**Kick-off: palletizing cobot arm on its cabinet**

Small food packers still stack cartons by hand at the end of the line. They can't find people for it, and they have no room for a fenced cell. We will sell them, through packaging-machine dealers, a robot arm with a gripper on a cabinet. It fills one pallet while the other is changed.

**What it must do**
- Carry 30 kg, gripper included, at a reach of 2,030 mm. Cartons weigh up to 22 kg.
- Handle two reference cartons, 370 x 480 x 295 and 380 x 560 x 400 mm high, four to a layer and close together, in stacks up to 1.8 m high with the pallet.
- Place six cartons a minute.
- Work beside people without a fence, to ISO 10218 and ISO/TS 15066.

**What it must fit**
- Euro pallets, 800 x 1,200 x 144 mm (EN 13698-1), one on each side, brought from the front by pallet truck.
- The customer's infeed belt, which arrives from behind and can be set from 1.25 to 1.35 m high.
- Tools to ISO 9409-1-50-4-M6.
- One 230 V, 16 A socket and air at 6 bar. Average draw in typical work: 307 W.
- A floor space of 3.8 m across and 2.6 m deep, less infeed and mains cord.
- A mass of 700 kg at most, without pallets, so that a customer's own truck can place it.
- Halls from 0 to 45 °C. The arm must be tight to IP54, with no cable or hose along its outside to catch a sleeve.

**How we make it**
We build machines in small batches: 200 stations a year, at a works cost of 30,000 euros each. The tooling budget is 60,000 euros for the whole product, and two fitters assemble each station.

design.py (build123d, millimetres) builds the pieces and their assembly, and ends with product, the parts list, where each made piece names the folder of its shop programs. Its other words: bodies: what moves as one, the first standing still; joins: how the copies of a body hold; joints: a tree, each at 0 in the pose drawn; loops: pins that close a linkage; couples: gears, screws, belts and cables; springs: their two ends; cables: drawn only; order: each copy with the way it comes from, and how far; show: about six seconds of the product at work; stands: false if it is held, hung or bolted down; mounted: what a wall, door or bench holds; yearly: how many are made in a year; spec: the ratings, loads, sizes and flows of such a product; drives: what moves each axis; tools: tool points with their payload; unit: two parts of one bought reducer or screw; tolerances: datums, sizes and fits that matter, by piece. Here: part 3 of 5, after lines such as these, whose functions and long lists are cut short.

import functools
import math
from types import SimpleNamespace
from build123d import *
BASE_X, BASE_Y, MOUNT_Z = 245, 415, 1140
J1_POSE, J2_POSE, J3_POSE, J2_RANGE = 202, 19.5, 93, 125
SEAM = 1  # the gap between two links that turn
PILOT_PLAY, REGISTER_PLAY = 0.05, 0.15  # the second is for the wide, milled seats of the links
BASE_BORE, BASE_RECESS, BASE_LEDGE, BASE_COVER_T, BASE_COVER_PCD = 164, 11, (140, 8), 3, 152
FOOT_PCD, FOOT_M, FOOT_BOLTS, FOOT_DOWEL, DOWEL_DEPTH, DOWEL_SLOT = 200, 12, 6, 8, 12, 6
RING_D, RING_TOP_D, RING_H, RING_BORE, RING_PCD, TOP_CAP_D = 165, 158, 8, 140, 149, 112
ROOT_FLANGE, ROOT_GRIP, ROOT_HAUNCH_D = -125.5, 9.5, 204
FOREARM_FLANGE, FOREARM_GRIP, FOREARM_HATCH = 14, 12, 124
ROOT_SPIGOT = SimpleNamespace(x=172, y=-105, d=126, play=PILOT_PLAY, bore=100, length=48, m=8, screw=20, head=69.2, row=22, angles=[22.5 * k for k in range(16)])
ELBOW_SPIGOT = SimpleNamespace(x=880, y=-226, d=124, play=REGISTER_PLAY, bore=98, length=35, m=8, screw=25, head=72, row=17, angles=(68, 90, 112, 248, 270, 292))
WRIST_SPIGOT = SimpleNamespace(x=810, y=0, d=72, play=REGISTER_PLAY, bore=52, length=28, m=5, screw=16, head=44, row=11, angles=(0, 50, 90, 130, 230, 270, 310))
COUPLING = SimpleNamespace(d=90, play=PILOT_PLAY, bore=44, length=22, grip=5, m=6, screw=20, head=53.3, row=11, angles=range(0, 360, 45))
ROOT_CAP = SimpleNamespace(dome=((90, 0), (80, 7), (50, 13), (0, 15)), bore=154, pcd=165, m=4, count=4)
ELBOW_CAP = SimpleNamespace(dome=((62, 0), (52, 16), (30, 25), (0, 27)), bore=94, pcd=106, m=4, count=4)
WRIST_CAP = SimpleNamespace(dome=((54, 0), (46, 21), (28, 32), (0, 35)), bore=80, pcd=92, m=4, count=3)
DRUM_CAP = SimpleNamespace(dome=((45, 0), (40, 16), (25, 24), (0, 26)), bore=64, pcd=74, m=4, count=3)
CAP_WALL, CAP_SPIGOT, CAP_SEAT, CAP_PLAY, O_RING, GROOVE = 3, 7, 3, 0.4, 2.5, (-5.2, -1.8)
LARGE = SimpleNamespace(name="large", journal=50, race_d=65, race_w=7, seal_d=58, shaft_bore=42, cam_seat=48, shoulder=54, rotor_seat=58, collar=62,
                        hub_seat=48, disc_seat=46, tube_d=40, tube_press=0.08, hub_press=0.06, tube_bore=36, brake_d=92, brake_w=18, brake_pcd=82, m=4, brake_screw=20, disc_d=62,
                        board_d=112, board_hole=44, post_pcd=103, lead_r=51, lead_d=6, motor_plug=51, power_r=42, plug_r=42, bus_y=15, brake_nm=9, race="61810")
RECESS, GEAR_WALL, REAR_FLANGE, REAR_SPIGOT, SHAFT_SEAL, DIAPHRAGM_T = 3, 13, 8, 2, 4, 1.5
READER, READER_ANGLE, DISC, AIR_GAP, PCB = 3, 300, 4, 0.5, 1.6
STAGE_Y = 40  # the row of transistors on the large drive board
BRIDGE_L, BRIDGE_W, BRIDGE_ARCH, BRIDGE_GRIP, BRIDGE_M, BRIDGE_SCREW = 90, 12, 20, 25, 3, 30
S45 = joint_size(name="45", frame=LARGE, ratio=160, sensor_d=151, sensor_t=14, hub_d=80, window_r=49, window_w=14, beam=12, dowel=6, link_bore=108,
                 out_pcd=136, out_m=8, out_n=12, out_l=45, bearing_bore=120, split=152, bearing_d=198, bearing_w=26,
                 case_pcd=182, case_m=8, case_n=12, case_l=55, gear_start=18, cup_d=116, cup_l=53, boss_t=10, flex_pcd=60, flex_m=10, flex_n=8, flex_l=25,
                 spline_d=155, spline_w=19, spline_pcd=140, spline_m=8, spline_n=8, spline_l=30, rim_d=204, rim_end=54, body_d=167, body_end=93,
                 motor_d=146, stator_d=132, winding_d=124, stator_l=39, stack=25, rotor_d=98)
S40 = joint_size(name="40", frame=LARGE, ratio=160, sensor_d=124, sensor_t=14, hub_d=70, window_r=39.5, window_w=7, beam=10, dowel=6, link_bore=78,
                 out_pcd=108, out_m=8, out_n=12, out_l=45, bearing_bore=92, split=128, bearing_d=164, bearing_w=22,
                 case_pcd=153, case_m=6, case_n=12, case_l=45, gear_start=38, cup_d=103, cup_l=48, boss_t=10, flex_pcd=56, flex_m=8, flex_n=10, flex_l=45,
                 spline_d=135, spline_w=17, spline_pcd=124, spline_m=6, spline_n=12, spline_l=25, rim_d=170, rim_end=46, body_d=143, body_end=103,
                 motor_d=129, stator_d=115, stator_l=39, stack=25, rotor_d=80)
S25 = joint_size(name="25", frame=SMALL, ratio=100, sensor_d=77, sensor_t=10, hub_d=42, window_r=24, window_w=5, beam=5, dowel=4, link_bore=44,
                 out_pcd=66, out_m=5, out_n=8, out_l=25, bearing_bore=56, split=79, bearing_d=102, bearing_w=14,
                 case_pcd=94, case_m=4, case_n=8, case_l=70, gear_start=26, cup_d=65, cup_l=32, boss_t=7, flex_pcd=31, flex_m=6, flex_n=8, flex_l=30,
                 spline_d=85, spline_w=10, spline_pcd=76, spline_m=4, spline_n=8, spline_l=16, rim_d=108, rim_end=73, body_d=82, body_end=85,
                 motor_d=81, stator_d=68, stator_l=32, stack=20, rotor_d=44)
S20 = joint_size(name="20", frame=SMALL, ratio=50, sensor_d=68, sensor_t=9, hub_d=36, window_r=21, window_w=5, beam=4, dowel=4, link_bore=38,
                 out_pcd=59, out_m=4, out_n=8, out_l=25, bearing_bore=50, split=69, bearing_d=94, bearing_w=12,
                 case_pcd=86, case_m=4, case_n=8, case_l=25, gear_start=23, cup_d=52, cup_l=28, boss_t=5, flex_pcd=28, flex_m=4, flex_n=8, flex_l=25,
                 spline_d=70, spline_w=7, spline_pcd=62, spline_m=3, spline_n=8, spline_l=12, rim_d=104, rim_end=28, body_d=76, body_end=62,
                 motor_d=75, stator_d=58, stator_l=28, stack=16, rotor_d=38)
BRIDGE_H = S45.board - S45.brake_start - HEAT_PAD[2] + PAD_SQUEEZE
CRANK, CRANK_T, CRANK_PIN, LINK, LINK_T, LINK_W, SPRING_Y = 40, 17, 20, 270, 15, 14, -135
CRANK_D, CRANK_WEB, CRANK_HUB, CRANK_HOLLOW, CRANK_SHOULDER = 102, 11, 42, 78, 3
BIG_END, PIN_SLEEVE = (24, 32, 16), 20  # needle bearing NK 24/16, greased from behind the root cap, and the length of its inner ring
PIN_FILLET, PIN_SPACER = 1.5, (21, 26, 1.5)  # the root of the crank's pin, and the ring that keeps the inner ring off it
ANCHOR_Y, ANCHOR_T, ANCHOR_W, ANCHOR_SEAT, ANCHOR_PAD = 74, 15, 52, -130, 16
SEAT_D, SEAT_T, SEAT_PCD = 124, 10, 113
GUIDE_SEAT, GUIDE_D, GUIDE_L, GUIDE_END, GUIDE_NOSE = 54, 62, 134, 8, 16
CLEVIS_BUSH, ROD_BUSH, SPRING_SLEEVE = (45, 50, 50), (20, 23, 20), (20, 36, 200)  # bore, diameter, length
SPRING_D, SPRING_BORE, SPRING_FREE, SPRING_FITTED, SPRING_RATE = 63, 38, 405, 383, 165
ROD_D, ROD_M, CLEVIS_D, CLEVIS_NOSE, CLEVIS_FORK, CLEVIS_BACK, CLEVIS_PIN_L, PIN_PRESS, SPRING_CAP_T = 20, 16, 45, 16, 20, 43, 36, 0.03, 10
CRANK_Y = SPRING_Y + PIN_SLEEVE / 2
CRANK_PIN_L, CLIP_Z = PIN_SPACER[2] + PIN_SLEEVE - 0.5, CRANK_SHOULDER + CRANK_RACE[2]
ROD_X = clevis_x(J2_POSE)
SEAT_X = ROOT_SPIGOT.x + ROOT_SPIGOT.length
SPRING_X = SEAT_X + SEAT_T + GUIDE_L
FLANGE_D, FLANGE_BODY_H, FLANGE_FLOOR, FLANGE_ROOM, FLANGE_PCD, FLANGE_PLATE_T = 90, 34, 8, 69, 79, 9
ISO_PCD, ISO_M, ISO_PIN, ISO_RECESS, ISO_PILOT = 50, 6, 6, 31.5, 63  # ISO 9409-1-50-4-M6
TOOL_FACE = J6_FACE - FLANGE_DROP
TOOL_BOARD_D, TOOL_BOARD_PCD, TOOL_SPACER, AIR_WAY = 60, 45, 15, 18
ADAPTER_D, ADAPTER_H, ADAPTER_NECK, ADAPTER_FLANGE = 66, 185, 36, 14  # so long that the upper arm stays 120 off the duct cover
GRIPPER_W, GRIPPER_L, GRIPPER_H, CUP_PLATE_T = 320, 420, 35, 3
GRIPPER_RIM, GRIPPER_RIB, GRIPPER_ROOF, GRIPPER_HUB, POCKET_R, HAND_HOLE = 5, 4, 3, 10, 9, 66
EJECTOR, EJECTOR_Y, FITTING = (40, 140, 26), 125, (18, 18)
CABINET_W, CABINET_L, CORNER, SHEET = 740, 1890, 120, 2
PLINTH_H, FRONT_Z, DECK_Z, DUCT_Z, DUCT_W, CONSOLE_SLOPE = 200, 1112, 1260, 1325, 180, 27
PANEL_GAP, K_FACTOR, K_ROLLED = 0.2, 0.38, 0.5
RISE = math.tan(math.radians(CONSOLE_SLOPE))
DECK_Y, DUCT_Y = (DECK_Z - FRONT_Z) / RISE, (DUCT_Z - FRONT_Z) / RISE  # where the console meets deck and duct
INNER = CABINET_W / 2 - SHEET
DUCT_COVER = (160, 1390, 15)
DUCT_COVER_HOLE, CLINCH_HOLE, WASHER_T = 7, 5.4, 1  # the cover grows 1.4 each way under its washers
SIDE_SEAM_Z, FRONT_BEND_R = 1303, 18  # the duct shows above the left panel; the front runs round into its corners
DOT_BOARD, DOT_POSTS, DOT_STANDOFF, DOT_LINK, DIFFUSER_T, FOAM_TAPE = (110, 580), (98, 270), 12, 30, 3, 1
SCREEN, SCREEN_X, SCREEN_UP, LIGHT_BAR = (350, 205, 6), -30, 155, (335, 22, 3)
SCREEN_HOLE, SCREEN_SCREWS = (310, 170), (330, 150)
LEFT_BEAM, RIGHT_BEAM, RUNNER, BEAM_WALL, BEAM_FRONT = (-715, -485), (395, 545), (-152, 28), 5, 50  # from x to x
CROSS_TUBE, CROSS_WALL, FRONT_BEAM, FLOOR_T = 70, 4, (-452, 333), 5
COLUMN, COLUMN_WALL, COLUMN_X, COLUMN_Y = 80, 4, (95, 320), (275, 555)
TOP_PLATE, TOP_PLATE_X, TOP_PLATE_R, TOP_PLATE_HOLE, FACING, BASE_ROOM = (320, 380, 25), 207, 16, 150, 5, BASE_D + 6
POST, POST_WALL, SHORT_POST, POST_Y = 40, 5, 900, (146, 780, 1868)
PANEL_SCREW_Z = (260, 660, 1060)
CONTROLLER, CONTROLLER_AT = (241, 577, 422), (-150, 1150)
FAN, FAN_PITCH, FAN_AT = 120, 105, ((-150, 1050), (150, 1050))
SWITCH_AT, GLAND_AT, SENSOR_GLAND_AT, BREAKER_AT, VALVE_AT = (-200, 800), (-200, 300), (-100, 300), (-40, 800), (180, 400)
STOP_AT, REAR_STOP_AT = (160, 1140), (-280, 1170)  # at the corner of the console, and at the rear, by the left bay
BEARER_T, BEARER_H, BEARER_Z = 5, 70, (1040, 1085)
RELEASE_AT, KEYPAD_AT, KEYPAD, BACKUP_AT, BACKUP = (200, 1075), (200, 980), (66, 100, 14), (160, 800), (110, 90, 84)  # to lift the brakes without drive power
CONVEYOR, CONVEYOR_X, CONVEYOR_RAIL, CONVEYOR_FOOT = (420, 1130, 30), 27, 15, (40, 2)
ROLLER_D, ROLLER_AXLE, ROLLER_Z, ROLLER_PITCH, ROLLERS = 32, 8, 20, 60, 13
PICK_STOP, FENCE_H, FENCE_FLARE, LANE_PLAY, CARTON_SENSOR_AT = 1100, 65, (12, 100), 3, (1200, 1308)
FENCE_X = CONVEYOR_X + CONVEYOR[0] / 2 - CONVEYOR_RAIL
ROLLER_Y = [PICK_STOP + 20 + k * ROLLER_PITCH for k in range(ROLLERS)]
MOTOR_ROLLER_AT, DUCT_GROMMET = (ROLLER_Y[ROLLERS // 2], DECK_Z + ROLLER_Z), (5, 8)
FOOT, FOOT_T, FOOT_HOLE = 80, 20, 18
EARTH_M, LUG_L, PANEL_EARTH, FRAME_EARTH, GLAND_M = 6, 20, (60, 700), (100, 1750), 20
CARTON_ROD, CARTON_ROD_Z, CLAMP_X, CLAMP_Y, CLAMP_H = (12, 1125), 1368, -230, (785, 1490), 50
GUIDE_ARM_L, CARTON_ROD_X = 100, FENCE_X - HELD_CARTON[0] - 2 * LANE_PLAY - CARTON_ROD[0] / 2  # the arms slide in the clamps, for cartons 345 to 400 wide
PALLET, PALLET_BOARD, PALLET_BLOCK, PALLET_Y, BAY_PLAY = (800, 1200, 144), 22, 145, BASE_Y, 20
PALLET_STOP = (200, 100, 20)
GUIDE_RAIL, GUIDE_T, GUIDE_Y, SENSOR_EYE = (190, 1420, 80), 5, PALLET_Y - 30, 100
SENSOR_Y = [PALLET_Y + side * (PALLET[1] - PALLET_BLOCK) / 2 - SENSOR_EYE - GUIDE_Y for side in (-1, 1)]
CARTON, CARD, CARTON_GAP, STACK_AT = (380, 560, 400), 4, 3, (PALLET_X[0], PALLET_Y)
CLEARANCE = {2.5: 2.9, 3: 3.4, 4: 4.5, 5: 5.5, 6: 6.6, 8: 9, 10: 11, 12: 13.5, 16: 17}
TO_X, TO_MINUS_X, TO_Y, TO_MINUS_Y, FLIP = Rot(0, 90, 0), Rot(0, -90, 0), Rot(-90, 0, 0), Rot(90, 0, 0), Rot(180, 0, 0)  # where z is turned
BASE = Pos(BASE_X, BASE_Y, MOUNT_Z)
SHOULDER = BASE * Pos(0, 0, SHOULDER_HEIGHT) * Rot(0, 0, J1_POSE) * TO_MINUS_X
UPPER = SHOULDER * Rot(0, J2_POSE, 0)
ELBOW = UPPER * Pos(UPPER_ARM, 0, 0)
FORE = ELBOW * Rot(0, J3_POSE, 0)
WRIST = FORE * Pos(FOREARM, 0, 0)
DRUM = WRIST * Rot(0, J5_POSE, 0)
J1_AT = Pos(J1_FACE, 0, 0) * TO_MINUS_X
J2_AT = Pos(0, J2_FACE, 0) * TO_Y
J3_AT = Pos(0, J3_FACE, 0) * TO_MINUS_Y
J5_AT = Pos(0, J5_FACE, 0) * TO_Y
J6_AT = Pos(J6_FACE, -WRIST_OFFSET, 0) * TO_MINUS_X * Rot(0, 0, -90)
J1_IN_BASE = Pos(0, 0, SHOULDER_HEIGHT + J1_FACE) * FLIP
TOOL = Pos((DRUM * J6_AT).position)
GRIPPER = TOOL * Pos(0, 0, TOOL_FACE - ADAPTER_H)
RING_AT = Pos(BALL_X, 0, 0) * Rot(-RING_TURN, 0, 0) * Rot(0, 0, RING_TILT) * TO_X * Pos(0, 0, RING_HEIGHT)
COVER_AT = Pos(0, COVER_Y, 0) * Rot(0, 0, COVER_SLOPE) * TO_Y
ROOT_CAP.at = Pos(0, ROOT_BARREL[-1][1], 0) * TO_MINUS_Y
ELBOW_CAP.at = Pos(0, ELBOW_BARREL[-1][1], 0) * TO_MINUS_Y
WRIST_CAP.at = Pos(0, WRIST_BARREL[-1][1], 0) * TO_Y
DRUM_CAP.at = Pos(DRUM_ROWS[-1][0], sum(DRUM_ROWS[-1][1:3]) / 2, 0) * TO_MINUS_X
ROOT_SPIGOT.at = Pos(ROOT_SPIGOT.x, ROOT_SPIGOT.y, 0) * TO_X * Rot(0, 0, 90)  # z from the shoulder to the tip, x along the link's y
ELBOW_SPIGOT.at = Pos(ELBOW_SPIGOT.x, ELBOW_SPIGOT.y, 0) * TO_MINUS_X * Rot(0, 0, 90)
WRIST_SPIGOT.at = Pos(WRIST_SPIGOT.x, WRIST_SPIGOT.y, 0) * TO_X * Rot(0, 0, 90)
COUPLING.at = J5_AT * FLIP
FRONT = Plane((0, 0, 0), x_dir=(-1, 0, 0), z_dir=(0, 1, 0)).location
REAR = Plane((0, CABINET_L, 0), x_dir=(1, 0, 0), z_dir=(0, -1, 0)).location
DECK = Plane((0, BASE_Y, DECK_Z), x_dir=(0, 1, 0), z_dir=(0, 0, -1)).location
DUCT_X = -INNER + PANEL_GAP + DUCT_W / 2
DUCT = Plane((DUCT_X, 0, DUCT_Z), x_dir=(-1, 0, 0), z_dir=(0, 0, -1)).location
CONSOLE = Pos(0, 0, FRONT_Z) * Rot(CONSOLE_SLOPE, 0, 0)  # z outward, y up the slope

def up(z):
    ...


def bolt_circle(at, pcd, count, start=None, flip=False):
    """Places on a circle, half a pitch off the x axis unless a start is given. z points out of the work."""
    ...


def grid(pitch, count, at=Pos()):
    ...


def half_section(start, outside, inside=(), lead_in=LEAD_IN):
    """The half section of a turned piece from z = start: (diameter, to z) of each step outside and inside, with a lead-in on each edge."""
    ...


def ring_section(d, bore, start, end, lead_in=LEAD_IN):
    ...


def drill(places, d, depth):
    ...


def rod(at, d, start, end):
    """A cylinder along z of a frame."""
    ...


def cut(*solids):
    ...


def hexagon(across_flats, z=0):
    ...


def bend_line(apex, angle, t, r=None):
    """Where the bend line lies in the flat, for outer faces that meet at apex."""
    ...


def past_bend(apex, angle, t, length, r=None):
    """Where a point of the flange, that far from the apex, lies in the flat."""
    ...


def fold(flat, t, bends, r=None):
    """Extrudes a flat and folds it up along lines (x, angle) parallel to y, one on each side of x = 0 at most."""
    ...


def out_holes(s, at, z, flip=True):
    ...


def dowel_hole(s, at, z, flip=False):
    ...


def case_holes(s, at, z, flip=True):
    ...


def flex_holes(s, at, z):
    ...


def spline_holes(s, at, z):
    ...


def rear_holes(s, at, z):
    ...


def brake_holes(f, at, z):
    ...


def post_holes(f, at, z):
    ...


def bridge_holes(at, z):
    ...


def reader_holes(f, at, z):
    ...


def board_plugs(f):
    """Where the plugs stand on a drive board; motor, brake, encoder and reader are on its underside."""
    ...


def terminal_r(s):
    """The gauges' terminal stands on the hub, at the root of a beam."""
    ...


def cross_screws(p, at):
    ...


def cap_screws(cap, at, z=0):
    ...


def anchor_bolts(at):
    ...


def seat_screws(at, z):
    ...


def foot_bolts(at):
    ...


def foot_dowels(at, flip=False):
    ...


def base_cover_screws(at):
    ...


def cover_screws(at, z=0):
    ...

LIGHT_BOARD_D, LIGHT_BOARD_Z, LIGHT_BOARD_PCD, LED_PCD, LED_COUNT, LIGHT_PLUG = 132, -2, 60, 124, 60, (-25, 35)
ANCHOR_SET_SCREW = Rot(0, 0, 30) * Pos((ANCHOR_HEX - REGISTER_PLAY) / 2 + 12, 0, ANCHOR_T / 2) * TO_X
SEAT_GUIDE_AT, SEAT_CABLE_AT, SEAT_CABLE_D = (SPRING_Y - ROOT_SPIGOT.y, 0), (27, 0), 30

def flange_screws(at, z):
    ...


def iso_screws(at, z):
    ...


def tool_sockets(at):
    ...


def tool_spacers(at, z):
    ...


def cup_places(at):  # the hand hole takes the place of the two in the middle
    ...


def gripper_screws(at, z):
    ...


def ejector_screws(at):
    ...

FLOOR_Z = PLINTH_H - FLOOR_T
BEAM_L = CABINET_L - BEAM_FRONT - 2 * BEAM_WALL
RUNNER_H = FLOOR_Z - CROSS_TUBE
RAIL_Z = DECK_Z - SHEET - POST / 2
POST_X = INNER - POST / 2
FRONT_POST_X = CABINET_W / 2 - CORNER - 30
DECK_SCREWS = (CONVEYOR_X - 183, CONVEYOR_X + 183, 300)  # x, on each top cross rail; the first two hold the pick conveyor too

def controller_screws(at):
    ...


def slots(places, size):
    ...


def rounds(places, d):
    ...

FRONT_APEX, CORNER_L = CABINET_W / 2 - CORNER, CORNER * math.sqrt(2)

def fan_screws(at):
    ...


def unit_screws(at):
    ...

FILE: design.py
def make_rear_panel():
    half, step = INNER - PANEL_GAP, DUCT_X + DUCT_W / 2
    with BuildPart() as panel:
        with BuildSketch():
            Polygon((-half, PLINTH_H), (half, PLINTH_H), (half, DECK_Z), (step, DECK_Z), (step, DUCT_Z), (-half, DUCT_Z), align=None)
            rounds([(side * POST_X, z) for side in (1, -1) for z in PANEL_SCREW_Z], CLEARANCE[6])
            for fan in FAN_AT:
                slots(grid((0, 11), (1, 9), Pos(*fan)), (90, 7))
                rounds([at.position for at in fan_screws(Pos(*fan))], CLEARANCE[4])
            rounds([at.position for unit in (BREAKER_AT, BACKUP_AT, VALVE_AT) for at in unit_screws(Pos(*unit))], CLEARANCE[4])
            rounds([SWITCH_AT, VALVE_AT, REAR_STOP_AT], 22.3)
            rounds([GLAND_AT, SENSOR_GLAND_AT], GLAND_M + 0.3)
            rounds([PANEL_EARTH], EARTH_M)
        extrude(amount=SHEET)
    return panel.part


DECK_APEX, CONSOLE_COS = BASE_Y - DECK_Y, math.cos(math.radians(CONSOLE_SLOPE))
DECK_BENDS = [(-bend_line(DECK_APEX, CONSOLE_SLOPE, SHEET), CONSOLE_SLOPE)]


def deck_flat():
    def along(slope):
        return -past_bend(DECK_APEX, CONSOLE_SLOPE, SHEET, DECK_Y / CONSOLE_COS - slope)
    half, rear, corner = INNER - PANEL_GAP, CABINET_L - SHEET - PANEL_GAP - BASE_Y, along((CORNER - SHEET) / CONSOLE_COS)
    with BuildSketch() as flat:
        Polygon((along(0), FRONT_APEX), (along(0), -FRONT_APEX), (corner, -half), (rear, -half), (rear, half), (corner, half), align=None)
        fillet(flat.vertices().group_by(Axis.X)[0], FRONT_BEND_R + SHEET)
        rounds([(0, BASE_X)], BASE_ROOM)
        rounds([(y - BASE_Y, x) for y in POST_Y[1:] for x in DECK_SCREWS], CLEARANCE[6])
        rounds(grid(SCREEN_SCREWS[::-1], (2, 2), Pos(along(SCREEN_UP), SCREEN_X)), CLEARANCE[4])
        with Locations((along(SCREEN_UP), SCREEN_X)):
            RectangleRounded(*SCREEN_HOLE[::-1], 3, mode=Mode.SUBTRACT)
        slots([(POST_Y[1] + 300 - BASE_Y, DUCT_X)], (200, 60))  # cable way into the duct
    return flat.sketch


def make_deck():
    with BuildPart() as deck:
        fold(deck_flat(), SHEET, DECK_BENDS)
    return deck.part


BEARER_Y = POST_Y[0] - POST / 2 - BEARER_T


def bearer_screws(at):
    return [at * Pos(side * POST_X, z) * FLIP for side in (1, -1) for z in BEARER_Z]


def make_console_bearer():  # welded under the console and screwed to the posts
    top, half, low = FRONT_Z + BEARER_Y * RISE - SHEET / CONSOLE_COS, INNER - 6, BEARER_Z[0] - 15
    with BuildPart() as bearer:
        with BuildSketch():
            with Locations((0, top)):
                Rectangle(2 * half, top - low, align=(Align.CENTER, Align.MAX))
            with Locations((0, top - BEARER_H)):
                RectangleRounded(2 * (half - POST), top - low, 10, align=(Align.CENTER, Align.MAX), mode=Mode.SUBTRACT)
            with Locations((-SCREEN_X, top)):
                RectangleRounded(SCREEN_HOLE[0] + 6, 50, 5, mode=Mode.SUBTRACT)
            rounds([at.position for at in bearer_screws(Pos())], CLEARANCE[6])
        extrude(amount=BEARER_T)
    return bearer.part


DUCT_BENDS = [(side * bend_line(DUCT_W / 2, 90, SHEET), 90) for side in (1, -1)]
DUCT_COVER_Y = CABINET_L - 30 - DUCT_COVER[1] / 2
NOSE_L = (DUCT_Y - DECK_Y) / CONSOLE_COS - 5


def duct_cover_screws(at):
    return grid((DUCT_COVER[0] - 30, DUCT_COVER[1] / 2 - 130), (2, 3), at)


def rod_clamps(at):
    return [at * Pos(CLAMP_X - DUCT_X, y - DUCT_COVER_Y, DUCT_COVER[2]) for y in CLAMP_Y]


def duct_flat():
    knee, end = (past_bend(DUCT_W / 2, 90, SHEET, length) for length in (2 * SHEET + 1, DUCT_Z - DECK_Z))
    rear, toe = CABINET_L - SHEET - PANEL_GAP, DECK_Y + 16
    with BuildSketch() as flat:
        Polygon((-end, rear), (-end, toe), (3 - end, toe), (-knee, DUCT_Y), (knee, DUCT_Y), (end - 3, toe), (end, toe), (end, rear), align=None)
        with Locations((0, DUCT_COVER_Y)):
            RectangleRounded(DUCT_COVER[0] - 70, DUCT_COVER[1] - 120, 10, mode=Mode.SUBTRACT)
        rounds(duct_cover_screws(Pos(0, DUCT_COVER_Y)), CLINCH_HOLE)
        for (y, z), d in ((CARTON_SENSOR_AT, 12.3), (MOTOR_ROLLER_AT, DUCT_GROMMET[1])):
            rounds([(-past_bend(DUCT_W / 2, 90, SHEET, DUCT_Z - z), y)], d)
    return flat.sketch


def make_cable_duct():
    with BuildPart() as duct_part:
        fold(duct_flat(), SHEET, DUCT_BENDS)
    return duct_part.part


def make_duct_nose():
    with BuildPart() as nose:
        Box(DUCT_W - 2 * SHEET, NOSE_L, SHEET, align=(Align.CENTER, Align.MAX, Align.MIN))
    return nose.part


def make_duct_cover():
    with BuildPart() as cover:
        with BuildSketch():
            RectangleRounded(*DUCT_COVER[:2], 5)
            rounds(duct_cover_screws(Pos()), DUCT_COVER_HOLE)
        extrude(amount=DUCT_COVER[2])
        drill(rod_clamps(Pos()), 10, DUCT_COVER[2])
    return cover.part


CLAMP_EYE = CARTON_ROD_Z - DUCT_Z - DUCT_COVER[2]


def make_guide_clamp():
    with BuildPart() as clamp:
        revolve(half_section(-14, [(10, 0), (26, 4), (18, 14), (26, CLAMP_H)]), Axis.Z)
        cut(rod(up(CLAMP_EYE) * TO_X, CARTON_ROD[0], -20, 20))
        drill([up(CLAMP_H)], 6, CLAMP_H - CLAMP_EYE)
    return clamp.part


def make_guide_rod():
    with BuildPart() as bar:
        add(rod(Pos(), CARTON_ROD[0], 0, CARTON_ROD[1]))
    return bar.part


def make_guide_arm():
    with BuildPart() as bar:
        add(rod(Pos(), CARTON_ROD[0], 0, GUIDE_ARM_L))
    return bar.part


def make_diffuser():
    with BuildPart() as diffuser:
        with BuildSketch():
            RectangleRounded(DOT_BOARD[0] + 6, DOT_BOARD[1] + 6, 3)
            rounds(grid(DOT_POSTS, (2, 3)), 7)
        extrude(amount=DIFFUSER_T)
    return diffuser.part


def make_foam_tape():  # lets the diffuser grow with heat
    with BuildPart() as tape:
        Box(12, DOT_BOARD[1], FOAM_TAPE, align=(Align.CENTER, Align.CENTER, Align.MIN))
    return tape.part


def make_dot_board():
    with BuildPart() as board:
        Box(*DOT_BOARD, PCB, align=(Align.CENTER, Align.CENTER, Align.MIN))
        drill(grid(DOT_POSTS, (2, 3), up(PCB)), 3.4, PCB)
    return board.part


def make_light_bar():
    with BuildPart() as bar:
        with BuildSketch():
            RectangleRounded(*LIGHT_BAR[:2], 3)
        extrude(amount=LIGHT_BAR[2])
    return bar.part


# ================================================================ bought units of the station
ON_FACE = (Align.CENTER, Align.CENTER, Align.MIN)


def make_touch_panel():
    with BuildPart() as panel:
        with BuildSketch():
            RectangleRounded(*SCREEN[:2], 6)
        extrude(amount=SCREEN[2])
        with BuildSketch():
            RectangleRounded(SCREEN_HOLE[0] - 2, SCREEN_HOLE[1] - 2, 4)
        extrude(amount=-18)
        drill(grid(SCREEN_SCREWS, (2, 2), FLIP), 4, 5)
    return panel.part


def make_controller():
    with BuildPart() as controller:
        Box(*CONTROLLER, align=ON_FACE)
        fillet(controller.edges().filter_by(Axis.Z), 10)
        Box(CONTROLLER[0] + 56, CONTROLLER[1] - 40, 3, align=ON_FACE)
        drill(controller_screws(up(3)), CLEARANCE[6], 3)
    return controller.part


def make_fan():
    with BuildPart() as fan:
        with BuildSketch():
            RectangleRounded(FAN, FAN, 6)
            Circle(FAN / 2 - 3, mode=Mode.SUBTRACT)
            Circle(22)
            with PolarLocations(FAN / 4 + 8, 7):
                Rectangle(FAN / 2 - 19, 10)
        extrude(amount=38)
        drill(fan_screws(Pos()), 4, 12)
    return fan.part


def make_circuit_breaker():  # on its piece of 35 mm rail
    with BuildPart() as breaker:
        Box(54, 90, 50, align=ON_FACE)
        Box(54, 45, 72, align=ON_FACE)
        drill(unit_screws(Pos()), 4, 12)
    return breaker.part


def make_air_valve():
    with BuildPart() as valve:
        Box(110, 80, 55, align=ON_FACE)
        add([rod(Pos(-30, 0, 28) * TO_Y, 42, -130, 85), rod(Pos(), 20, -25, 0)])
        drill(unit_screws(Pos()), 4, 12)
        drill([up(-25) * FLIP], 8, 20)
    return valve.part


def make_stop_button():
    with BuildPart() as button:
        revolve(half_section(-34, [(40, -20), (24, -8), (30, 0), (22, 45)], lead_in=3), Axis.Z)
    return button.part


def make_main_switch():
    with BuildPart() as switch:
        revolve(half_section(-14, [(50, 0), (22, 45)], lead_in=2), Axis.Z)
        with Locations((0, 0, -32)):
            Box(12, 46, 20, align=ON_FACE)
    return switch.part


def make_backup_supply():
    with BuildPart() as supply:
        Box(*BACKUP, align=ON_FACE)
        fillet(supply.edges().filter_by(Axis.Z), 4)
        drill(unit_screws(Pos()), 4, 12)
    return supply.part


def make_release_switch():  # its collar keeps it from being turned by chance
    with BuildPart() as switch:
        revolve(half_section(-22, [(40, 0), (22, 45)], lead_in=1), Axis.Z)
        cut(rod(Pos(), 34, -22, -8))
        with Locations((0, 0, -20)):
            Box(7, 24, 12, align=ON_FACE)
    return switch.part


def make_release_keypad():  # a key for each joint
    with BuildPart() as keypad:
        with BuildSketch():
            RectangleRounded(*KEYPAD[:2], 8)
        extrude(amount=-KEYPAD[2])
        with BuildSketch(Plane.XY.offset(-KEYPAD[2])):
            with GridLocations(0, 18, 1, 5):
                SlotOverall(44, 14)
        extrude(amount=-2)
        add(rod(Pos(), 20, 0, 20))
        drill(unit_screws(FLIP), 4, 10)
    return keypad.part


CONVEYOR_Y, ROLLER_END = sum(POST_Y[1:]) / 2, CONVEYOR[0] / 2 - CONVEYOR_RAIL - 0.3


def make_pick_conveyor():
    # The motor roller drives the others by belts inside the left rail; they are drawn as one with the frame
    outer, inner, rear, stop = CONVEYOR[0] / 2, FENCE_X - CONVEYOR_X, CONVEYOR[1] / 2, PICK_STOP - CONVEYOR_Y
    with BuildPart() as conveyor:
        for across, height in ((CONVEYOR_RAIL, CONVEYOR[2]), CONVEYOR_FOOT):
            with GridLocations(CONVEYOR[0] - across, 0, 2, 1):
                Box(across, CONVEYOR[1], height, align=ON_FACE)
        with BuildSketch():  # end stop and side fence, with its lead-in
            Polygon((-outer, stop), (-outer, stop - CONVEYOR_RAIL), (outer, stop - CONVEYOR_RAIL), (outer, rear), (inner + FENCE_FLARE[0], rear), (inner, rear - FENCE_FLARE[1]), (inner, stop), align=None)
        extrude(amount=FENCE_H)
        for y in ROLLER_Y:
            axle = Pos(0, y - CONVEYOR_Y, ROLLER_Z) * TO_X
            add(rod(axle, ROLLER_AXLE, -outer, outer))
            if y != MOTOR_ROLLER_AT[0]:
                add(rod(axle, ROLLER_D, -ROLLER_END, ROLLER_END))
        drill([Pos(x - CONVEYOR_X, y - CONVEYOR_Y, CONVEYOR_FOOT[1]) for x in DECK_SCREWS[:2] for y in POST_Y[1:]], CLEARANCE[6], CONVEYOR_FOOT[1])
    return conveyor.part


def make_motor_roller():
    with BuildPart() as roller:
        revolve(ring_section(ROLLER_D, ROLLER_AXLE + PILOT_PLAY, -ROLLER_END, ROLLER_END), Axis.Z)
    return roller.part


def make_carton_sensor():
    with BuildPart() as sensor:
        extrude(hexagon(17), -4)
        add(rod(Pos(), 12, 0, 40))
    return sensor.part


def make_cable_gland():
    with BuildPart() as gland:
        extrude(hexagon(24), -25)
        add(rod(Pos(), GLAND_M, 0, 12))
        Hole(4.5)
    return gland.part


# ================================================================ pallet guides, and the work
GUIDE_BENDS = [(side * bend_line(GUIDE_RAIL[0] / 2, 90, GUIDE_T), 90) for side in (1, -1)]


def sensor_screws(at):
    return grid((84, 0), (2, 1), at)


def guide_flat():
    with BuildSketch() as flat:
        RectangleRounded(2 * past_bend(GUIDE_RAIL[0] / 2, 90, GUIDE_T, GUIDE_RAIL[2]), GUIDE_RAIL[1], 4)
        rounds(grid((0, 670), (1, 3)), CLEARANCE[12])  # for the floor anchors
    return flat.sketch


def make_guide_rail():
    with BuildPart() as rail:
        fold(guide_flat(), GUIDE_T, GUIDE_BENDS)
        drill([at for y in SENSOR_Y for at in sensor_screws(Pos(0, y, GUIDE_T))], 4, GUIDE_T)
    return rail.part


def make_pallet_sensor(side):
    """It lies along the rail and looks sideways, at a block of the pallet."""
    with BuildPart() as sensor:
        Box(100, 40, 6, align=ON_FACE)
        Box(30, 40, 80, align=ON_FACE)
        barrel_at = Pos(0, -45, 100) * TO_Y
        revolve(barrel_at * half_section(0, [(64, 125), (72, 170)], lead_in=5), Axis(barrel_at))
        drill([barrel_at * FLIP], 36, 6)
        drill([barrel_at * Pos(side * 36, 0, 45 + SENSOR_EYE) * Rot(0, side * 90, 0)], 20, 3)  # its window
        drill(sensor_screws(up(6)), CLEARANCE[4], 6)
    return sensor.part


def make_pallet():
    (w, length, h), board, block = PALLET, PALLET_BOARD, PALLET_BLOCK
    with BuildPart() as pallet:
        with Locations(*grid(((w - block) / 2, 0), (3, 1))):
            Box(block, length, board, align=ON_FACE)
        with Locations(*grid(((w - block) / 2, (length - block) / 2), (3, 3))):
            Box(block, block, h - board, align=ON_FACE)
        with Locations(*grid((0, (length - block) / 2), (1, 3), up(h - 2 * board))):
            Box(w, block, board, align=ON_FACE)
        with Locations(*grid(((w - block) / 4, 0), (5, 1), up(h - board))):
            Box(block, length, board, align=ON_FACE)
    return pallet.part


def make_carton(size=CARTON):
    with BuildPart() as carton:
        Box(*size, align=ON_FACE)
        fillet(carton.edges(), 4)
        with Locations((0, 0, CARD)):
            Box(*[side - 2 * CARD for side in size], align=ON_FACE, mode=Mode.SUBTRACT)
    return carton.part


# ================================================================ where each copy goes, and in which order
PLACES, BODIES, JOINS, PIECES = {}, {"station": []}, [], {}
BLUE, BLACK, CYAN = "#34476a paint", "#1b1c1e paint", "#3cc8f5 plastic"
UP, DOWN = Pos(), FLIP


def point(at, *xyz):
    return [round(v, 4) for v in (at * Pos(*xyz)).position]


def way(at):
    return [round(v, 6) for v in Plane(at).z_dir]


def copy_of(piece, body, *places):
    """Adds copies of a piece to a body and gives their names."""
    known = PLACES.setdefault(piece, [])
    names = [f"{piece}-{len(known) + k + 1}" for k in range(len(places))]
    known += places
    BODIES.setdefault(body, []).extend(names)
    return names


def put(names, at, travel):
    """A step of the order: the copies come from the side that z of the frame points to."""
    return {"put": list(names), "from": way(at), "travel": travel}


def group(name, steps, at, travel):
    return [{"group": name, "steps": steps}, put(["@" + name], at, travel)]


def join(kind, names, other):
    JOINS.extend([name, other[0], kind] for name in names)
    return names


def screws(m, length, body, places, kind="Cap"):  # all go in with thread locker, which also seals the through threads
    piece = f"{kind} screw M{m}x{length}"
    PIECES[piece] = {"bought": f"{dict(Cap='ISO4762', Button='ISO7380', Countersunk='ISO10642', Set='ISO4026')[kind]} M{m}x{length}"}
    PIECES[piece]["finish"] = BLUE if kind == "Countersunk" else "blackened steel"
    names, steps = copy_of(piece, body, *places), {}
    for name, at in zip(names, places):
        steps.setdefault(tuple(way(at)), put([], at, length + 2))["put"].append(name)
    return list(steps.values())


def dowels(d, length, body, places, into):
    """Pins that stand half out of a face."""
    piece = f"Dowel {d}x{length}"
    PIECES[piece] = {"bought": f"ISO2338 {d}x{length}"}
    return put(join("press", copy_of(piece, body, *[at * up(-length / 2) for at in places]), into), places[0], length)

def joint(tag, s, case, out, on, moves, beam=0):
    """One joint: case is its frame on the link that carries it, out the same frame on the link that it moves; beam is the angle of the gauges' terminal."""
    f, size, frame, rotor = s.frame, " " + s.name, " " + s.frame.name, tag + " rotor"
    front, rear, far = case * FLIP, case, s.board + 10
    j = SimpleNamespace(tag=tag, s=s, case=case, out=out, on=on, moves=moves, front=front, terminal=out * Rot(0, 0, beam) * Pos(terminal_r(s), 0, RECESS))

    def fixed(piece, z=0):
        return copy_of(piece, on, case * up(z))

    def spinning(piece, z=0):
        return copy_of(piece, rotor, case * up(z))

    def turning(piece, z=0):
        return copy_of(piece, moves, out * up(z))

    def bearing(z):
        return join("press", spinning("Rotor bearing inner" + frame, z), shaft) + fixed("Rotor bearing outer" + frame, z)

    def heat_bridge(at):
        bridge, pad = copy_of("Heat bridge", on, at), copy_of("Thermal pad", on, at * up(BRIDGE_H))
        return [put(bridge, rear, 50), *screws(BRIDGE_M, BRIDGE_SCREW, on, bridge_holes(at, BRIDGE_GRIP)), put(join("glue", pad, bridge), rear, 20)]

    j.housing, shaft, sensor = fixed("Joint housing" + size), spinning("Rotor shaft" + size), turning("Torque sensor" + size)
    j.stator = join("glue", fixed("Stator" + size, s.stator_start), j.housing)
    j.rotor = join("glue", spinning("Rotor" + size, s.rotor_start), shaft)
    j.cam, j.flexspline = join("press", spinning("Wave generator" + size, s.gear_end), shaft), turning("Flexspline" + size, s.gear_start)
    tube, j.board = join("press", turning("Output tube" + size), sensor), fixed("Drive board" + frame, s.board)
    flange, lead_bush = fixed("Rear flange" + size, s.housing_end), copy_of("Lead bush" + frame, on, case * Pos(0, f.lead_r, s.housing_end - REAR_SPIGOT))
    j.motor = [
        {"put": j.housing},
        put(join("press", fixed("Shaft seal" + frame, s.gear_end + 1), j.housing), front, far),
        put(j.stator, rear, far),
        *group(rotor + " set", [
            {"put": shaft}, put(j.rotor, rear, far), put(bearing(s.wall_end - f.race_w), front, far), put(bearing(s.housing_end - REAR_SPIGOT), rear, far)], rear, far),
        put(j.cam, front, far),  # the shaft's bare rear end stands on the press, so that the bearings take no force
        put(join("press", copy_of("Tube seal" + frame, rotor, case * up(s.gear_end - s.spline_w) * FLIP), j.cam), front, far),
        put(fixed("Bearing shim" + frame, s.housing_end - REAR_SPIGOT + f.race_w), rear, far),
        *group(tag + " flange", [{"put": flange}, put(join("press", lead_bush, flange), front, 15)], rear, far),
        *screws(f.m, 16, on, rear_holes(s, case, s.brake_start)),
        put(fixed("Brake body" + frame, s.brake_start) + join("press", spinning("Brake disc" + frame, s.brake_start), shaft), rear, far),
        *screws(f.m, f.brake_screw, on, brake_holes(f, case, s.brake_end - f.m - 1)),
        put(fixed("Motor encoder reader" + frame, s.brake_end), rear, far),
        *screws(2.5, 8, on, reader_holes(f, case, s.brake_end + READER)),
        put(join("glue", spinning("Motor encoder disc" + frame, s.disc_start), shaft), rear, far),
        put(fixed("Circular spline" + size, s.gear_end) + ([] if tag == "J1" else j.flexspline), front, far),
        *screws(s.spline_m, s.spline_l, on, spline_holes(s, case, s.gear_end - s.spline_w))]
    gauges = copy_of("Strain gauge", moves, *bolt_circle(out * up(RECESS), 2 * s.window_r, 4, 0))
    diaphragm = join("glue", turning("Sensor diaphragm" + size, s.sensor_t + 2), sensor)
    terminal = copy_of("Gauge terminal", moves, j.terminal)
    j.sensor = [{"put": sensor}, put(join("glue", gauges + terminal, sensor), front, 10), put(diaphragm, rear, 40), put(tube, front, far)]
    race = "Base bearing {}" if tag == "J1" else "Output bearing {}" + size
    j.bearing = turning(race.format("inner"), s.sensor_t) + fixed(race.format("outer"), s.sensor_t)
    j.seal = join("press", fixed("Output seal" + size, SEAM), j.housing)
    reader = copy_of("Output encoder reader", on, case * Pos(*board_plugs(f).reader, s.board))
    j.back = [
        put(join("glue", turning("Output encoder ring" + frame, s.ring_start), tube), rear, 20),
        put(copy_of("Board spacer" + frame, on, *post_holes(f, case, s.brake_start)), rear, 50),
        *(heat_bridge(case * Pos(0, STAGE_Y, s.brake_start)) if f is LARGE else []),
        *group(tag + " board", [{"put": j.board}, put(join("solder", reader, j.board), front, 10),
                                put(join("snap", fixed("Tube bush" + frame, s.board), j.board), rear, 10)], rear, 20),
        *screws(3, 6, on, post_holes(f, case, s.board + PCB))]
    return j


def cartridge(j):  # the housing's face, like the anchor's slot and the base cover, is bedded in liquid gasket
    """The steps that build a joint on the bench, and screw it into its link.

    The dowel is pressed into the bare torque sensor, with the rim's back on the anvil, so that bearing, gear and gauges take no force."""
    s, far, (sensor, *fittings) = j.s, j.s.board + 10, j.sensor
    dowel = dowels(s.dowel, 2 * s.dowel, j.moves, dowel_hole(s, j.out, 0, True), sensor["put"])
    bench = [*j.motor, put(j.bearing, j.front, far), *group(j.tag + " sensor", [sensor, dowel, *fittings], j.front, far),
             *screws(s.flex_m, s.flex_l, j.moves, flex_holes(s, j.out, RECESS)), *j.back]
    return [*group(j.tag, bench, j.front, far + 20), *screws(s.case_m, s.case_l, j.on, case_holes(s, j.case, s.sensor_t)), put(j.seal, j.front, 30)]


def onto_output(j, link, grip):
    """The steps that set a link on the dowel of a joint's output, and screw it down."""
    s = j.s
    return [put(link, j.front, 30), *screws(s.out_m, s.out_l, j.moves, out_holes(s, j.out, -grip))]


def close(piece, cap, body, link):
    at = link * cap.at
    ring = put(copy_of(piece + " O-ring", body, at * up(-CAP_SPIGOT / 2)), at * FLIP, 10)
    return [*group(piece + " set", [{"put": copy_of(piece, body, at)}, ring], at, 20), *screws(cap.m, 10, body, cap_screws(cap, at, CAP_SEAT), "Button")]


def cross(p, body, at):
    """Root and coupling are close fits that their screws hold alone, with liquid gasket on the shoulder. Elbow and wrist housing shut nothing in, and are bonded as well."""
    return screws(p.m, p.screw, body, cross_screws(p, at), "Countersunk")


J1 = joint("J1", S45, BASE * J1_IN_BASE, SHOULDER * J1_AT, "station", "shoulder")
J2 = joint("J2", S45, SHOULDER * J2_AT * Rot(0, 0, 60), UPPER * J2_AT, "shoulder", "upper arm", 180)
J3 = joint("J3", S40, ELBOW * J3_AT, FORE * J3_AT, "upper arm", "forearm")
J5 = joint("J5", S25, WRIST * J5_AT, DRUM * J5_AT, "forearm", "wrist", 90)
J6 = joint("J6", S20, DRUM * J6_AT, TOOL, "wrist", "tool", 90)
JOINTS = (J1, J2, J3, J5, J6)


def stand(piece, *places):
    return copy_of(piece, "station", *places)


FRAME_LUG, PANEL_LUG = Pos(*FRAME_EARTH, PLINTH_H) * Rot(0, 0, 180), REAR * Pos(*PANEL_EARTH, SHEET) * Rot(0, 0, 90)


def earth_stud(at, sheet):
    return put(join("press", stand("Earth stud", at), sheet), at * FLIP, 20)


def earth_lug(at):
    return [put(stand("Ring terminal", at), at, 20), put(stand("Earth stud nut", at * up(WASHER_T)), at, 20)]


def plinth_steps():
    """MAG welded as one. Then the pedestal is faced flat within 0.05, its holes and the threads of posts and rails are cut from that face, and the frame is powder coated."""
    def beam(name, span, h):
        at = Pos(sum(span) / 2, CABINET_L - BEAM_WALL, h / 2) * TO_MINUS_Y
        tube = stand(name, at)
        return tube, [put(join("weld", stand(name + " end", at * up(BEAM_L)), tube), at, 20), put(join("weld", stand(name + " end", at * up(-BEAM_WALL)), tube), at * FLIP, 20)]
    (runner, runner_ends), (left, left_ends), (right, right_ends) = beam("Runner", RUNNER, RUNNER_H), beam("Left beam", LEFT_BEAM, PLINTH_H), beam("Right beam", RIGHT_BEAM, PLINTH_H)
    z = FLOOR_Z - CROSS_TUBE / 2
    beams = join("weld", stand("Cross beam", *[Pos(LEFT_BEAM[1], y, z) * TO_X for y in (*COLUMN_Y, CONTROLLER_AT[1], CABINET_L - CROSS_TUBE)]), runner)
    join("weld", join("weld", beams, left), right)
    front = join("weld", stand("Front beam", Pos(FRONT_BEAM[0] + BEAM_WALL, CROSS_TUBE / 2, z) * TO_X * Rot(0, 0, 180)), runner)
    ends = join("weld", stand("Front beam end", *[Pos(x, CROSS_TUBE / 2, z) * TO_X for x in (FRONT_BEAM[0], FRONT_BEAM[1] - BEAM_WALL)]), front)
    floor = stand("Floor plate", up(FLOOR_Z))
    join("weld", beams + front, floor)
    columns = join("weld", stand("Column", *[Pos(x, y, PLINTH_H) for x in COLUMN_X for y in COLUMN_Y]), floor)
    plate = stand("Pedestal plate", Pos(TOP_PLATE_X, BASE_Y, MOUNT_Z - TOP_PLATE[2]))
    join("weld", columns, plate)
    short = [Pos(side * FRONT_POST_X, SHEET + POST / 2, PLINTH_H) * Rot(0, 0, -90) for side in (1, -1)]
    short += [Pos(side * POST_X, POST_Y[0], PLINTH_H) * Rot(0, 0, 90 - 90 * side) for side in (1, -1)]
    posts, rails = join("weld", stand("Short post", *short), floor), []
    for y in POST_Y[1:]:
        pair = join("weld", stand("Tall post", *[Pos(side * POST_X, y, PLINTH_H) * Rot(0, 0, 45 - 45 * side) for side in (1, -1)]), floor)
        rails += stand("Cross rail", Pos(-INNER, y, RAIL_Z) * TO_X)
        posts += join("weld", pair, rails[-1:])
    sides = stand("Side rail", *[Pos(side * POST_X, POST_Y[1] + POST / 2, RAIL_Z) * TO_Y for side in (1, -1)])
    join("weld", join("weld", sides, rails), rails[1:])
    (left_front, left_rear), (right_front, right_rear) = left_ends, right_ends
    earths, earth_points = [Pos(sum(span) / 2, BEAM_FRONT, PLINTH_H / 2) * TO_Y for span in (LEFT_BEAM, RIGHT_BEAM)], []
    for side, at, end in zip(("left", "right"), earths, (left_front, right_front)):
        nut = put(join("weld", stand("Earthing nut", at * up(BEAM_WALL)), end["put"]), at, 20)
        earth_points += group(side + " earthing point", [{"put": end["put"]}, nut], at * FLIP, 30)
    feet = [join("weld", stand("Anchor foot", Pos(x, y)), on)[0] for x, y, on in (
        (sum(LEFT_BEAM) / 2, CABINET_L + FOOT / 2, left_ends[1]["put"]), (sum(RIGHT_BEAM) / 2, CABINET_L + FOOT / 2, right_rear["put"]), (RIGHT_BEAM[1] + FOOT / 2, BASE_Y, right))]
    floor_set = [{"put": floor}, earth_stud(Pos(*FRAME_EARTH, FLOOR_Z), floor)]
    stop_y = PALLET_Y + PALLET[1] / 2 + PALLET_STOP[2]
    stops = [join("weld", stand("Pallet stop", Pos(x, stop_y) * TO_MINUS_Y), on)[0] for x, on in ((LEFT_BEAM[0] - PALLET_STOP[0], left), (RIGHT_BEAM[1], right))]
    return [{"put": runner}, *runner_ends, put(beams + front, UP, 100), put(ends, UP, 100), put(left, TO_MINUS_X, 50), put(right, TO_X, 50), *earth_points, left_rear, right_rear,
            put(feet + stops, UP, 250), *group("floor", floor_set, UP, 50), put(columns, UP, 50), put(plate, UP, 50), put(posts, UP, 50), put(rails, UP, 50), put(sides, UP, 50),
            put(stand("Earthing bolt", *[at * FLIP for at in earths]), TO_MINUS_Y, 30),
            *earth_lug(FRAME_LUG), dowels(FOOT_DOWEL, 20, "station", foot_dowels(BASE), plate)]


SCREEN_AT = CONSOLE * Pos(SCREEN_X, SCREEN_UP)
CONTROLLER_BOX = Pos(*CONTROLLER_AT, PLINTH_H)
CARTON_SENSOR = Pos(DUCT_X + DUCT_W / 2, *CARTON_SENSOR_AT) * TO_MINUS_X
MOTOR_ROLLER = Pos(CONVEYOR_X, *MOTOR_ROLLER_AT) * TO_MINUS_X


def deck_steps():
    deck, screen, cover_at = stand("Deck", DECK), stand("Touch panel", SCREEN_AT), Pos(DUCT_X, DUCT_COVER_Y, DUCT_Z)
    duct_copy = join("weld", stand("Cable duct", DUCT), deck)  # stitch welds
    nose = join("weld", stand("Duct nose", CONSOLE * Pos(DUCT_X, DUCT_Y / CONSOLE_COS - 1.1, -SHEET)), duct_copy)
    bars = stand("Light bar", *grid((0, SCREEN[1] - LIGHT_BAR[1] - 6), (1, 2), SCREEN_AT * up(SCREEN[2])))
    nuts = put(join("press", stand("Clinch nut", *duct_cover_screws(DUCT * Pos(0, DUCT_COVER_Y, SHEET))), duct_copy), DOWN, 70)
    bearer_at, clamps = FRONT * up(BEARER_Y), rod_clamps(cover_at)
    bench = [{"put": deck}, *group("duct", [{"put": duct_copy}, nuts], UP, 30), put(nose, CONSOLE, 30), put(join("weld", stand("Console bearer", bearer_at), deck), DOWN, 30),
             put(stand("Carton sensor", CARTON_SENSOR), TO_X, 50), {"put": stand("Sensor nut", CARTON_SENSOR * up(SHEET)), "path": [[-80, 0, 0], [0, 0, 60]]},
             put(join("press", stand("Duct grommet", Pos(DUCT_X + DUCT_W / 2, *MOTOR_ROLLER_AT) * TO_MINUS_X), duct_copy), TO_X, 10), put(stand("Duct cover", cover_at), UP, 30),
             put(stand("Wide washer", *duct_cover_screws(cover_at * up(DUCT_COVER[2]))), UP, 10),
             *screws(4, 20, "station", duct_cover_screws(cover_at * up(DUCT_COVER[2] + WASHER_T)), "Button"), put(screen, CONSOLE, 40),
             *screws(4, 6, "station", grid(SCREEN_SCREWS, (2, 2), SCREEN_AT * up(-SHEET) * FLIP), "Button"), put(join("glue", bars, screen), CONSOLE, 10)]
    bar = stand("Guide rod", Pos(CARTON_ROD_X, CABINET_L, CARTON_ROD_Z) * TO_MINUS_Y)
    arms = join("weld", stand("Guide arm", *[Pos(CARTON_ROD_X - CARTON_ROD[0] / 2, y, CARTON_ROD_Z) * TO_MINUS_X for y in CLAMP_Y]), bar)  # TIG, behind the rod's running face
    return [put(stand("Controller", CONTROLLER_BOX), UP, 1200), *screws(5, 10, "station", controller_screws(CONTROLLER_BOX * up(3)), "Button"),
            *group("deck", bench, UP, 300), *screws(5, 10, "station", bearer_screws(bearer_at), "Button"),
            put(stand("Pick conveyor", Pos(CONVEYOR_X, CONVEYOR_Y, DECK_Z)) + copy_of("Motor roller", "motor roller", MOTOR_ROLLER), UP, 100),
            *screws(5, 10, "station", [Pos(x, y, DECK_Z + CONVEYOR_FOOT[1] * (x in DECK_SCREWS[:2])) for y in POST_Y[1:] for x in DECK_SCREWS], "Button"),
            put(stand("Guide clamp", *clamps), UP, 20), *group("side guide", [{"put": bar}, put(arms, TO_MINUS_X, 20)], TO_X, GUIDE_ARM_L),
            *screws(6, 12, "station", [at * up(CLAMP_EYE + CARTON_ROD[0] / 2 + 12) for at in clamps], "Set")]


def base_steps():
    """J1 is built onto the shoulder from its output inward, so that all its screws are reached.

    The flexspline is screwed to the sensor on the open bench. The bearing centres the housing before the gear meshes, and the rotor is turned slowly, its brake lifted, as it does.
    A split shim as thick as the seam backs the output seal while the housing is drawn over it, and is pulled out before the base goes on."""
    j, s, anchor_at = J1, S45, SHOULDER * Pos(0, ANCHOR_Y, 0) * TO_Y
    shoulder, far = copy_of("Shoulder", "shoulder", SHOULDER), s.board + 20
    output = [*j.sensor, put(j.flexspline, DOWN, far), *screws(s.flex_m, s.flex_l, "shoulder", flex_holes(s, j.out, RECESS))]
    cover_at = BASE * up(BASE_RECESS - BASE_COVER_T)
    cover = [{"put": stand("Base cover", cover_at)}, put(stand("Base socket", cover_at), DOWN, 20), put(stand("Socket nut", BASE * up(BASE_RECESS)), UP, 20)]
    bench = [{"put": shoulder}, put(copy_of("Anchor", "shoulder", anchor_at), DOWN, far), *screws(8, 35, "shoulder", anchor_bolts(SHOULDER)),
             dowels(s.dowel, 2 * s.dowel, "shoulder", dowel_hole(s, j.out, 0), shoulder), *group("J1 output", output, DOWN, 30), put(j.seal, DOWN, far),
             put(j.bearing, DOWN, far), *screws(s.out_m, 45, "shoulder", out_holes(s, j.out, s.bearing_end - s.out_m - 1, False)),
             *group("J1 motor", j.motor, DOWN, far), *j.back,
             put(stand("Base", BASE), DOWN, far), *screws(s.case_m, 80, "station", case_holes(s, j.case, s.rim_end + 50, False)),
             *group("base cover", cover, DOWN, 30), *screws(4, 10, "station", base_cover_screws(cover_at), "Button")]
    return [*group("base", bench, UP, 100), *screws(FOOT_M, 45, "station", foot_bolts(BASE * up(-TOP_PLATE[2]))),
            {"put": stand("Base plug", cover_at), "path": [[0, 0, -60], [300, 0, 0]]}]


CRANK_AT = SHOULDER * Pos(0, CRANK_Y, 0) * TO_Y
CRANK_PIN_AT = SHOULDER * Pos(CRANK, SPRING_Y, 0) * TO_Y
ROD_AT = UPPER * Pos(0, SPRING_Y, 0) * TO_X
LINK_SWING = J2_POSE + math.degrees(math.asin(CRANK * math.sin(math.radians(J2_POSE)) / LINK))
LINK_AT = SHOULDER * Pos(CRANK, SPRING_Y - LINK_T / 2, 0) * Rot(0, LINK_SWING, 0) * TO_Y


def upper_arm_steps():
    """The crank goes into the arm root on the bench. Its bearing and the rod guide are set in retaining compound.

    To change the spring, the lines are unplugged behind the root cap and the upper arm is unscrewed and drawn off."""
    seat_at, side = UPPER * ROOT_SPIGOT.at * up(ROOT_SPIGOT.length), J2.front
    shaft, crank, root = copy_of("Anchor shaft", "shoulder", CRANK_AT), copy_of("Crank", "shoulder", CRANK_AT), copy_of("Arm root", "upper arm", UPPER)
    race_at, spacer_at = CRANK_AT * up(CRANK_SHOULDER), CRANK_AT * Pos(CRANK, 0) * FLIP
    sleeve_at = spacer_at * up(PIN_SPACER[2])
    race = join("press", copy_of("Crank bearing inner", "shoulder", race_at), crank) + join("glue", copy_of("Crank bearing outer", "upper arm", race_at), root)
    crank_set = [{"put": shaft}, put(join("press", crank, shaft), side, 25), put(race, CRANK_AT, 250),
                 put(join("snap", copy_of("Crank clip", "shoulder", CRANK_AT * up(CLIP_Z)), crank), CRANK_AT, 250)]
    root_set = {"group": "root", "steps": [{"put": root}, *group("crank", crank_set, CRANK_AT, 120)]}
    mount, *fasten = onto_output(J2, ["@root"], ROOT_GRIP)
    link, clevis, seat = copy_of("Connecting link", "connecting link", LINK_AT), copy_of("Clevis", "spring rod", ROD_AT * up(ROD_X)), copy_of("Spring seat", "upper arm", seat_at)
    eye_at, pin_at = LINK_AT * up((LINK_T - BIG_END[2]) / 2), ROD_AT * up(ROD_X) * TO_Y
    eyes = copy_of("Crank needle bearing", "connecting link", eye_at) + copy_of("Small end bush", "connecting link", LINK_AT * Pos(LINK, 0))
    # the link comes in by the spigot, and its big end is swung over the pin
    link_set = [{"group": "link", "steps": [{"put": link}, put(join("press", eyes, link), side, 20)]},
                {"put": ["@link"], "turn": {"at": point(UPPER, 170, SPRING_Y, 0), "axis": way(UPPER), "angle": 9},
                 "path": [list(Vector(point(UPPER, *move)) - UPPER.position) for move in ((50, 0, -13), (30, 15, 0), (200, 0, 0))]}]
    guide = join("glue", copy_of("Rod guide", "upper arm", ROD_AT * up(SEAT_X + SEAT_T)), seat)
    liners = copy_of("Clevis bush", "upper arm", *[ROD_AT * up(SEAT_X + 1 + k * CLEVIS_BUSH[2]) for k in (1, 0)])
    guide_set = [{"put": guide}, *[put([liner], ROD_AT * FLIP, 110) for liner in join("press", liners, guide)],
                 put(join("press", copy_of("Rod bush", "upper arm", ROD_AT * up(SPRING_X + GUIDE_NOSE - ROD_BUSH[2])), guide), ROD_AT, 30), put(seat, ROD_AT * FLIP, 20),
                 put(join("press", copy_of("Harness bush", "upper arm", seat_at * Pos(*SEAT_CABLE_AT)), seat), ROD_AT * FLIP, 20)]
    top, spring_rod = SPRING_X + SPRING_FITTED, copy_of("Spring rod", "spring rod", ROD_AT * up(ROD_X + CLEVIS_BACK))
    tube = copy_of("Upper arm", "upper arm", UPPER)
    return [*cartridge(J2), root_set, {**mount, "travel": 250}, *fasten,
            *screws(6, 12, "shoulder", [SHOULDER * Pos(0, ANCHOR_Y, 0) * TO_Y * ANCHOR_SET_SCREW], "Set"),
            put(copy_of("Crank spacer", "shoulder", spacer_at), side, 90),
            *link_set, put(copy_of("Needle inner ring", "shoulder", sleeve_at), side, 90), put(copy_of("Crank washer", "shoulder", sleeve_at * up(PIN_SLEEVE)), side, 90),
            *screws(8, 12, "shoulder", [sleeve_at * up(PIN_SLEEVE + 3)], "Button"),
            put(clevis, ROD_AT, 50), put(join("press", copy_of("Clevis pin", "spring rod", pin_at * up(-CLEVIS_PIN_L / 2)), clevis), pin_at, 50), put(spring_rod, ROD_AT, 30),
            *group("spring seat", guide_set, ROD_AT, 600),
            put(join("press", copy_of("Spring sleeve", "spring rod", ROD_AT * up(top - 60 - SPRING_SLEEVE[2])), spring_rod), ROD_AT, 350),
            *screws(5, 20, "upper arm", seat_screws(seat_at, SEAT_T)), put(copy_of("Die spring", "upper arm", ROD_AT * up(SPRING_X)), ROD_AT, 450),
            put(copy_of("Spring cap", "spring rod", ROD_AT * up(top)), ROD_AT, 80), put(copy_of("Preload nut", "spring rod", ROD_AT * up(top + SPRING_CAP_T)), ROD_AT, 60),
            {"put": tube, "path": [list(Vector(point(UPPER, *move)) - UPPER.position) for move in ((60, 0, 0), (580, -20, 0))]},
            *cross(ROOT_SPIGOT, "upper arm", UPPER * ROOT_SPIGOT.at),
            put(join("glue", copy_of("Elbow housing", "upper arm", ELBOW), tube), ROD_AT, 50), *cross(ELBOW_SPIGOT, "upper arm", UPPER * ELBOW_SPIGOT.at)]


def forearm_steps():
    forearm, coupling = copy_of("Forearm", "forearm", FORE), copy_of("Wrist coupling", "wrist", J5.out)
    return [*cartridge(J3), *onto_output(J3, forearm, FOREARM_GRIP),
            put(join("glue", copy_of("Wrist housing", "forearm", WRIST), forearm), FORE * TO_X, 50), *cross(WRIST_SPIGOT, "forearm", FORE * WRIST_SPIGOT.at),
            *cartridge(J5), *onto_output(J5, coupling, COUPLING.grip),
            put(copy_of("Wrist link", "wrist", DRUM), J5.front, 40), *cross(COUPLING, "wrist", DRUM * COUPLING.at), *cartridge(J6)]


TOOL_BOARD_Z = -FLANGE_FLOOR - TOOL_SPACER - PCB
CUPS = GRIPPER * up(-GRIPPER_H - CUP_PLATE_T)

EJECTOR_AT = CUPS * Pos(0, EJECTOR_Y, CUP_PLATE_T)


def tool_steps():
    flange, body = copy_of("Tool flange", "tool", TOOL * up(TOOL_FACE)), copy_of("Gripper body", "tool", GRIPPER)
    sockets = [put(copy_of("Tool connector", "tool", at), at, 15) for at in tool_sockets(TOOL)]
    adapter, pin_at = copy_of("Gripper adapter", "tool", TOOL * up(TOOL_FACE)), Pos(ISO_PCD / 2, 0)
    neck_places = iso_screws(TOOL * up(TOOL_FACE), -ADAPTER_FLANGE)
    (neck_screws,) = screws(ISO_M, 25, "tool", neck_places)
    sideways = [at.position - TOOL.position for at in neck_places]  # they come in between the adapter's flanges, then go up
    neck_steps = [{"put": [name], "path": [[0, 0, -27], [4 * out.X, 4 * out.Y, 0]]} for name, out in zip(neck_screws["put"], sideways)]
    cups = [{"put": copy_of("Cup plate", "tool", CUPS)}, put(copy_of("Suction cup", "tool", *cup_places(CUPS)), DOWN, 20),
            put(copy_of("Cup fitting", "tool", *cup_places(CUPS * up(CUP_PLATE_T))), UP, 20),
            put(copy_of("Vacuum ejector", "tool", EJECTOR_AT), UP, 30), *screws(4, 12, "tool", ejector_screws(EJECTOR_AT * up(-CUP_PLATE_T)), "Button")]
    gripper = [{"put": body}, dowels(ISO_PIN, 12, "tool", [GRIPPER * pin_at], body),
               *group("cups", cups, DOWN, 40), *screws(4, 12, "tool", gripper_screws(CUPS, 0), "Button")]
    return [*onto_output(J6, copy_of("Flange body", "tool", TOOL), FLANGE_FLOOR), *sockets,
            put(copy_of("Tool board spacer", "tool", *tool_spacers(TOOL, -FLANGE_FLOOR)), DOWN, 40), put(copy_of("Tool board", "tool", TOOL * up(TOOL_BOARD_Z)), DOWN, 20),
            *screws(3, 6, "tool", tool_spacers(TOOL, TOOL_BOARD_Z)), put(flange, DOWN, 20), *screws(4, 12, "tool", flange_screws(TOOL, -FLANGE_BODY_H - FLANGE_PLATE_T / 2)),
            dowels(ISO_PIN, 12, "tool", [TOOL * up(TOOL_FACE) * pin_at * FLIP], flange), put(join("press", copy_of("Air grommet", "tool", TOOL * up(TOOL_FACE + 6)), flange), DOWN, 20),
            put(adapter, DOWN, 20), *neck_steps,
            *group("gripper", gripper, DOWN, 20), *screws(ISO_M, 25, "tool", iso_screws(GRIPPER, -GRIPPER_HUB))]


def cover_steps():
    ring, cover = SHOULDER * RING_AT, FORE * COVER_AT
    diffuser, lid = copy_of("Light ring", "shoulder", ring), copy_of("Forearm cover", "forearm", cover)
    gasket = put(join("glue", copy_of("Cover gasket", "forearm", cover), lid), cover * FLIP, 10)
    light = [{"put": diffuser}, put(join("glue", copy_of("Shoulder cap", "shoulder", ring), diffuser), ring, 20),
             put(copy_of("Light ring O-ring", "shoulder", ring * up(-CAP_SPIGOT / 2)), ring * FLIP, 10),
             put(copy_of("Light board", "shoulder", ring * up(LIGHT_BOARD_Z - PCB)), ring * FLIP, 20),
             put(copy_of("Tapping screw", "shoulder", *bolt_circle(ring * up(LIGHT_BOARD_Z - PCB), LIGHT_BOARD_PCD, 3, flip=True)), ring * FLIP, 15)]
    return [*group("light ring", light, ring, 14), *screws(3, 12, "shoulder", bolt_circle(ring * up(RING_H - 3), RING_PCD, 4)),
            *close("Root cap", ROOT_CAP, "upper arm", UPPER), *close("Elbow cap", ELBOW_CAP, "upper arm", ELBOW),
            *group("cover", [{"put": lid}, gasket], cover, 20), *screws(4, 10, "forearm", cover_screws(cover, CAP_SEAT), "Button"),
            *close("Wrist cap", WRIST_CAP, "forearm", WRIST), *close("Drum cap", DRUM_CAP, "wrist", DRUM)]
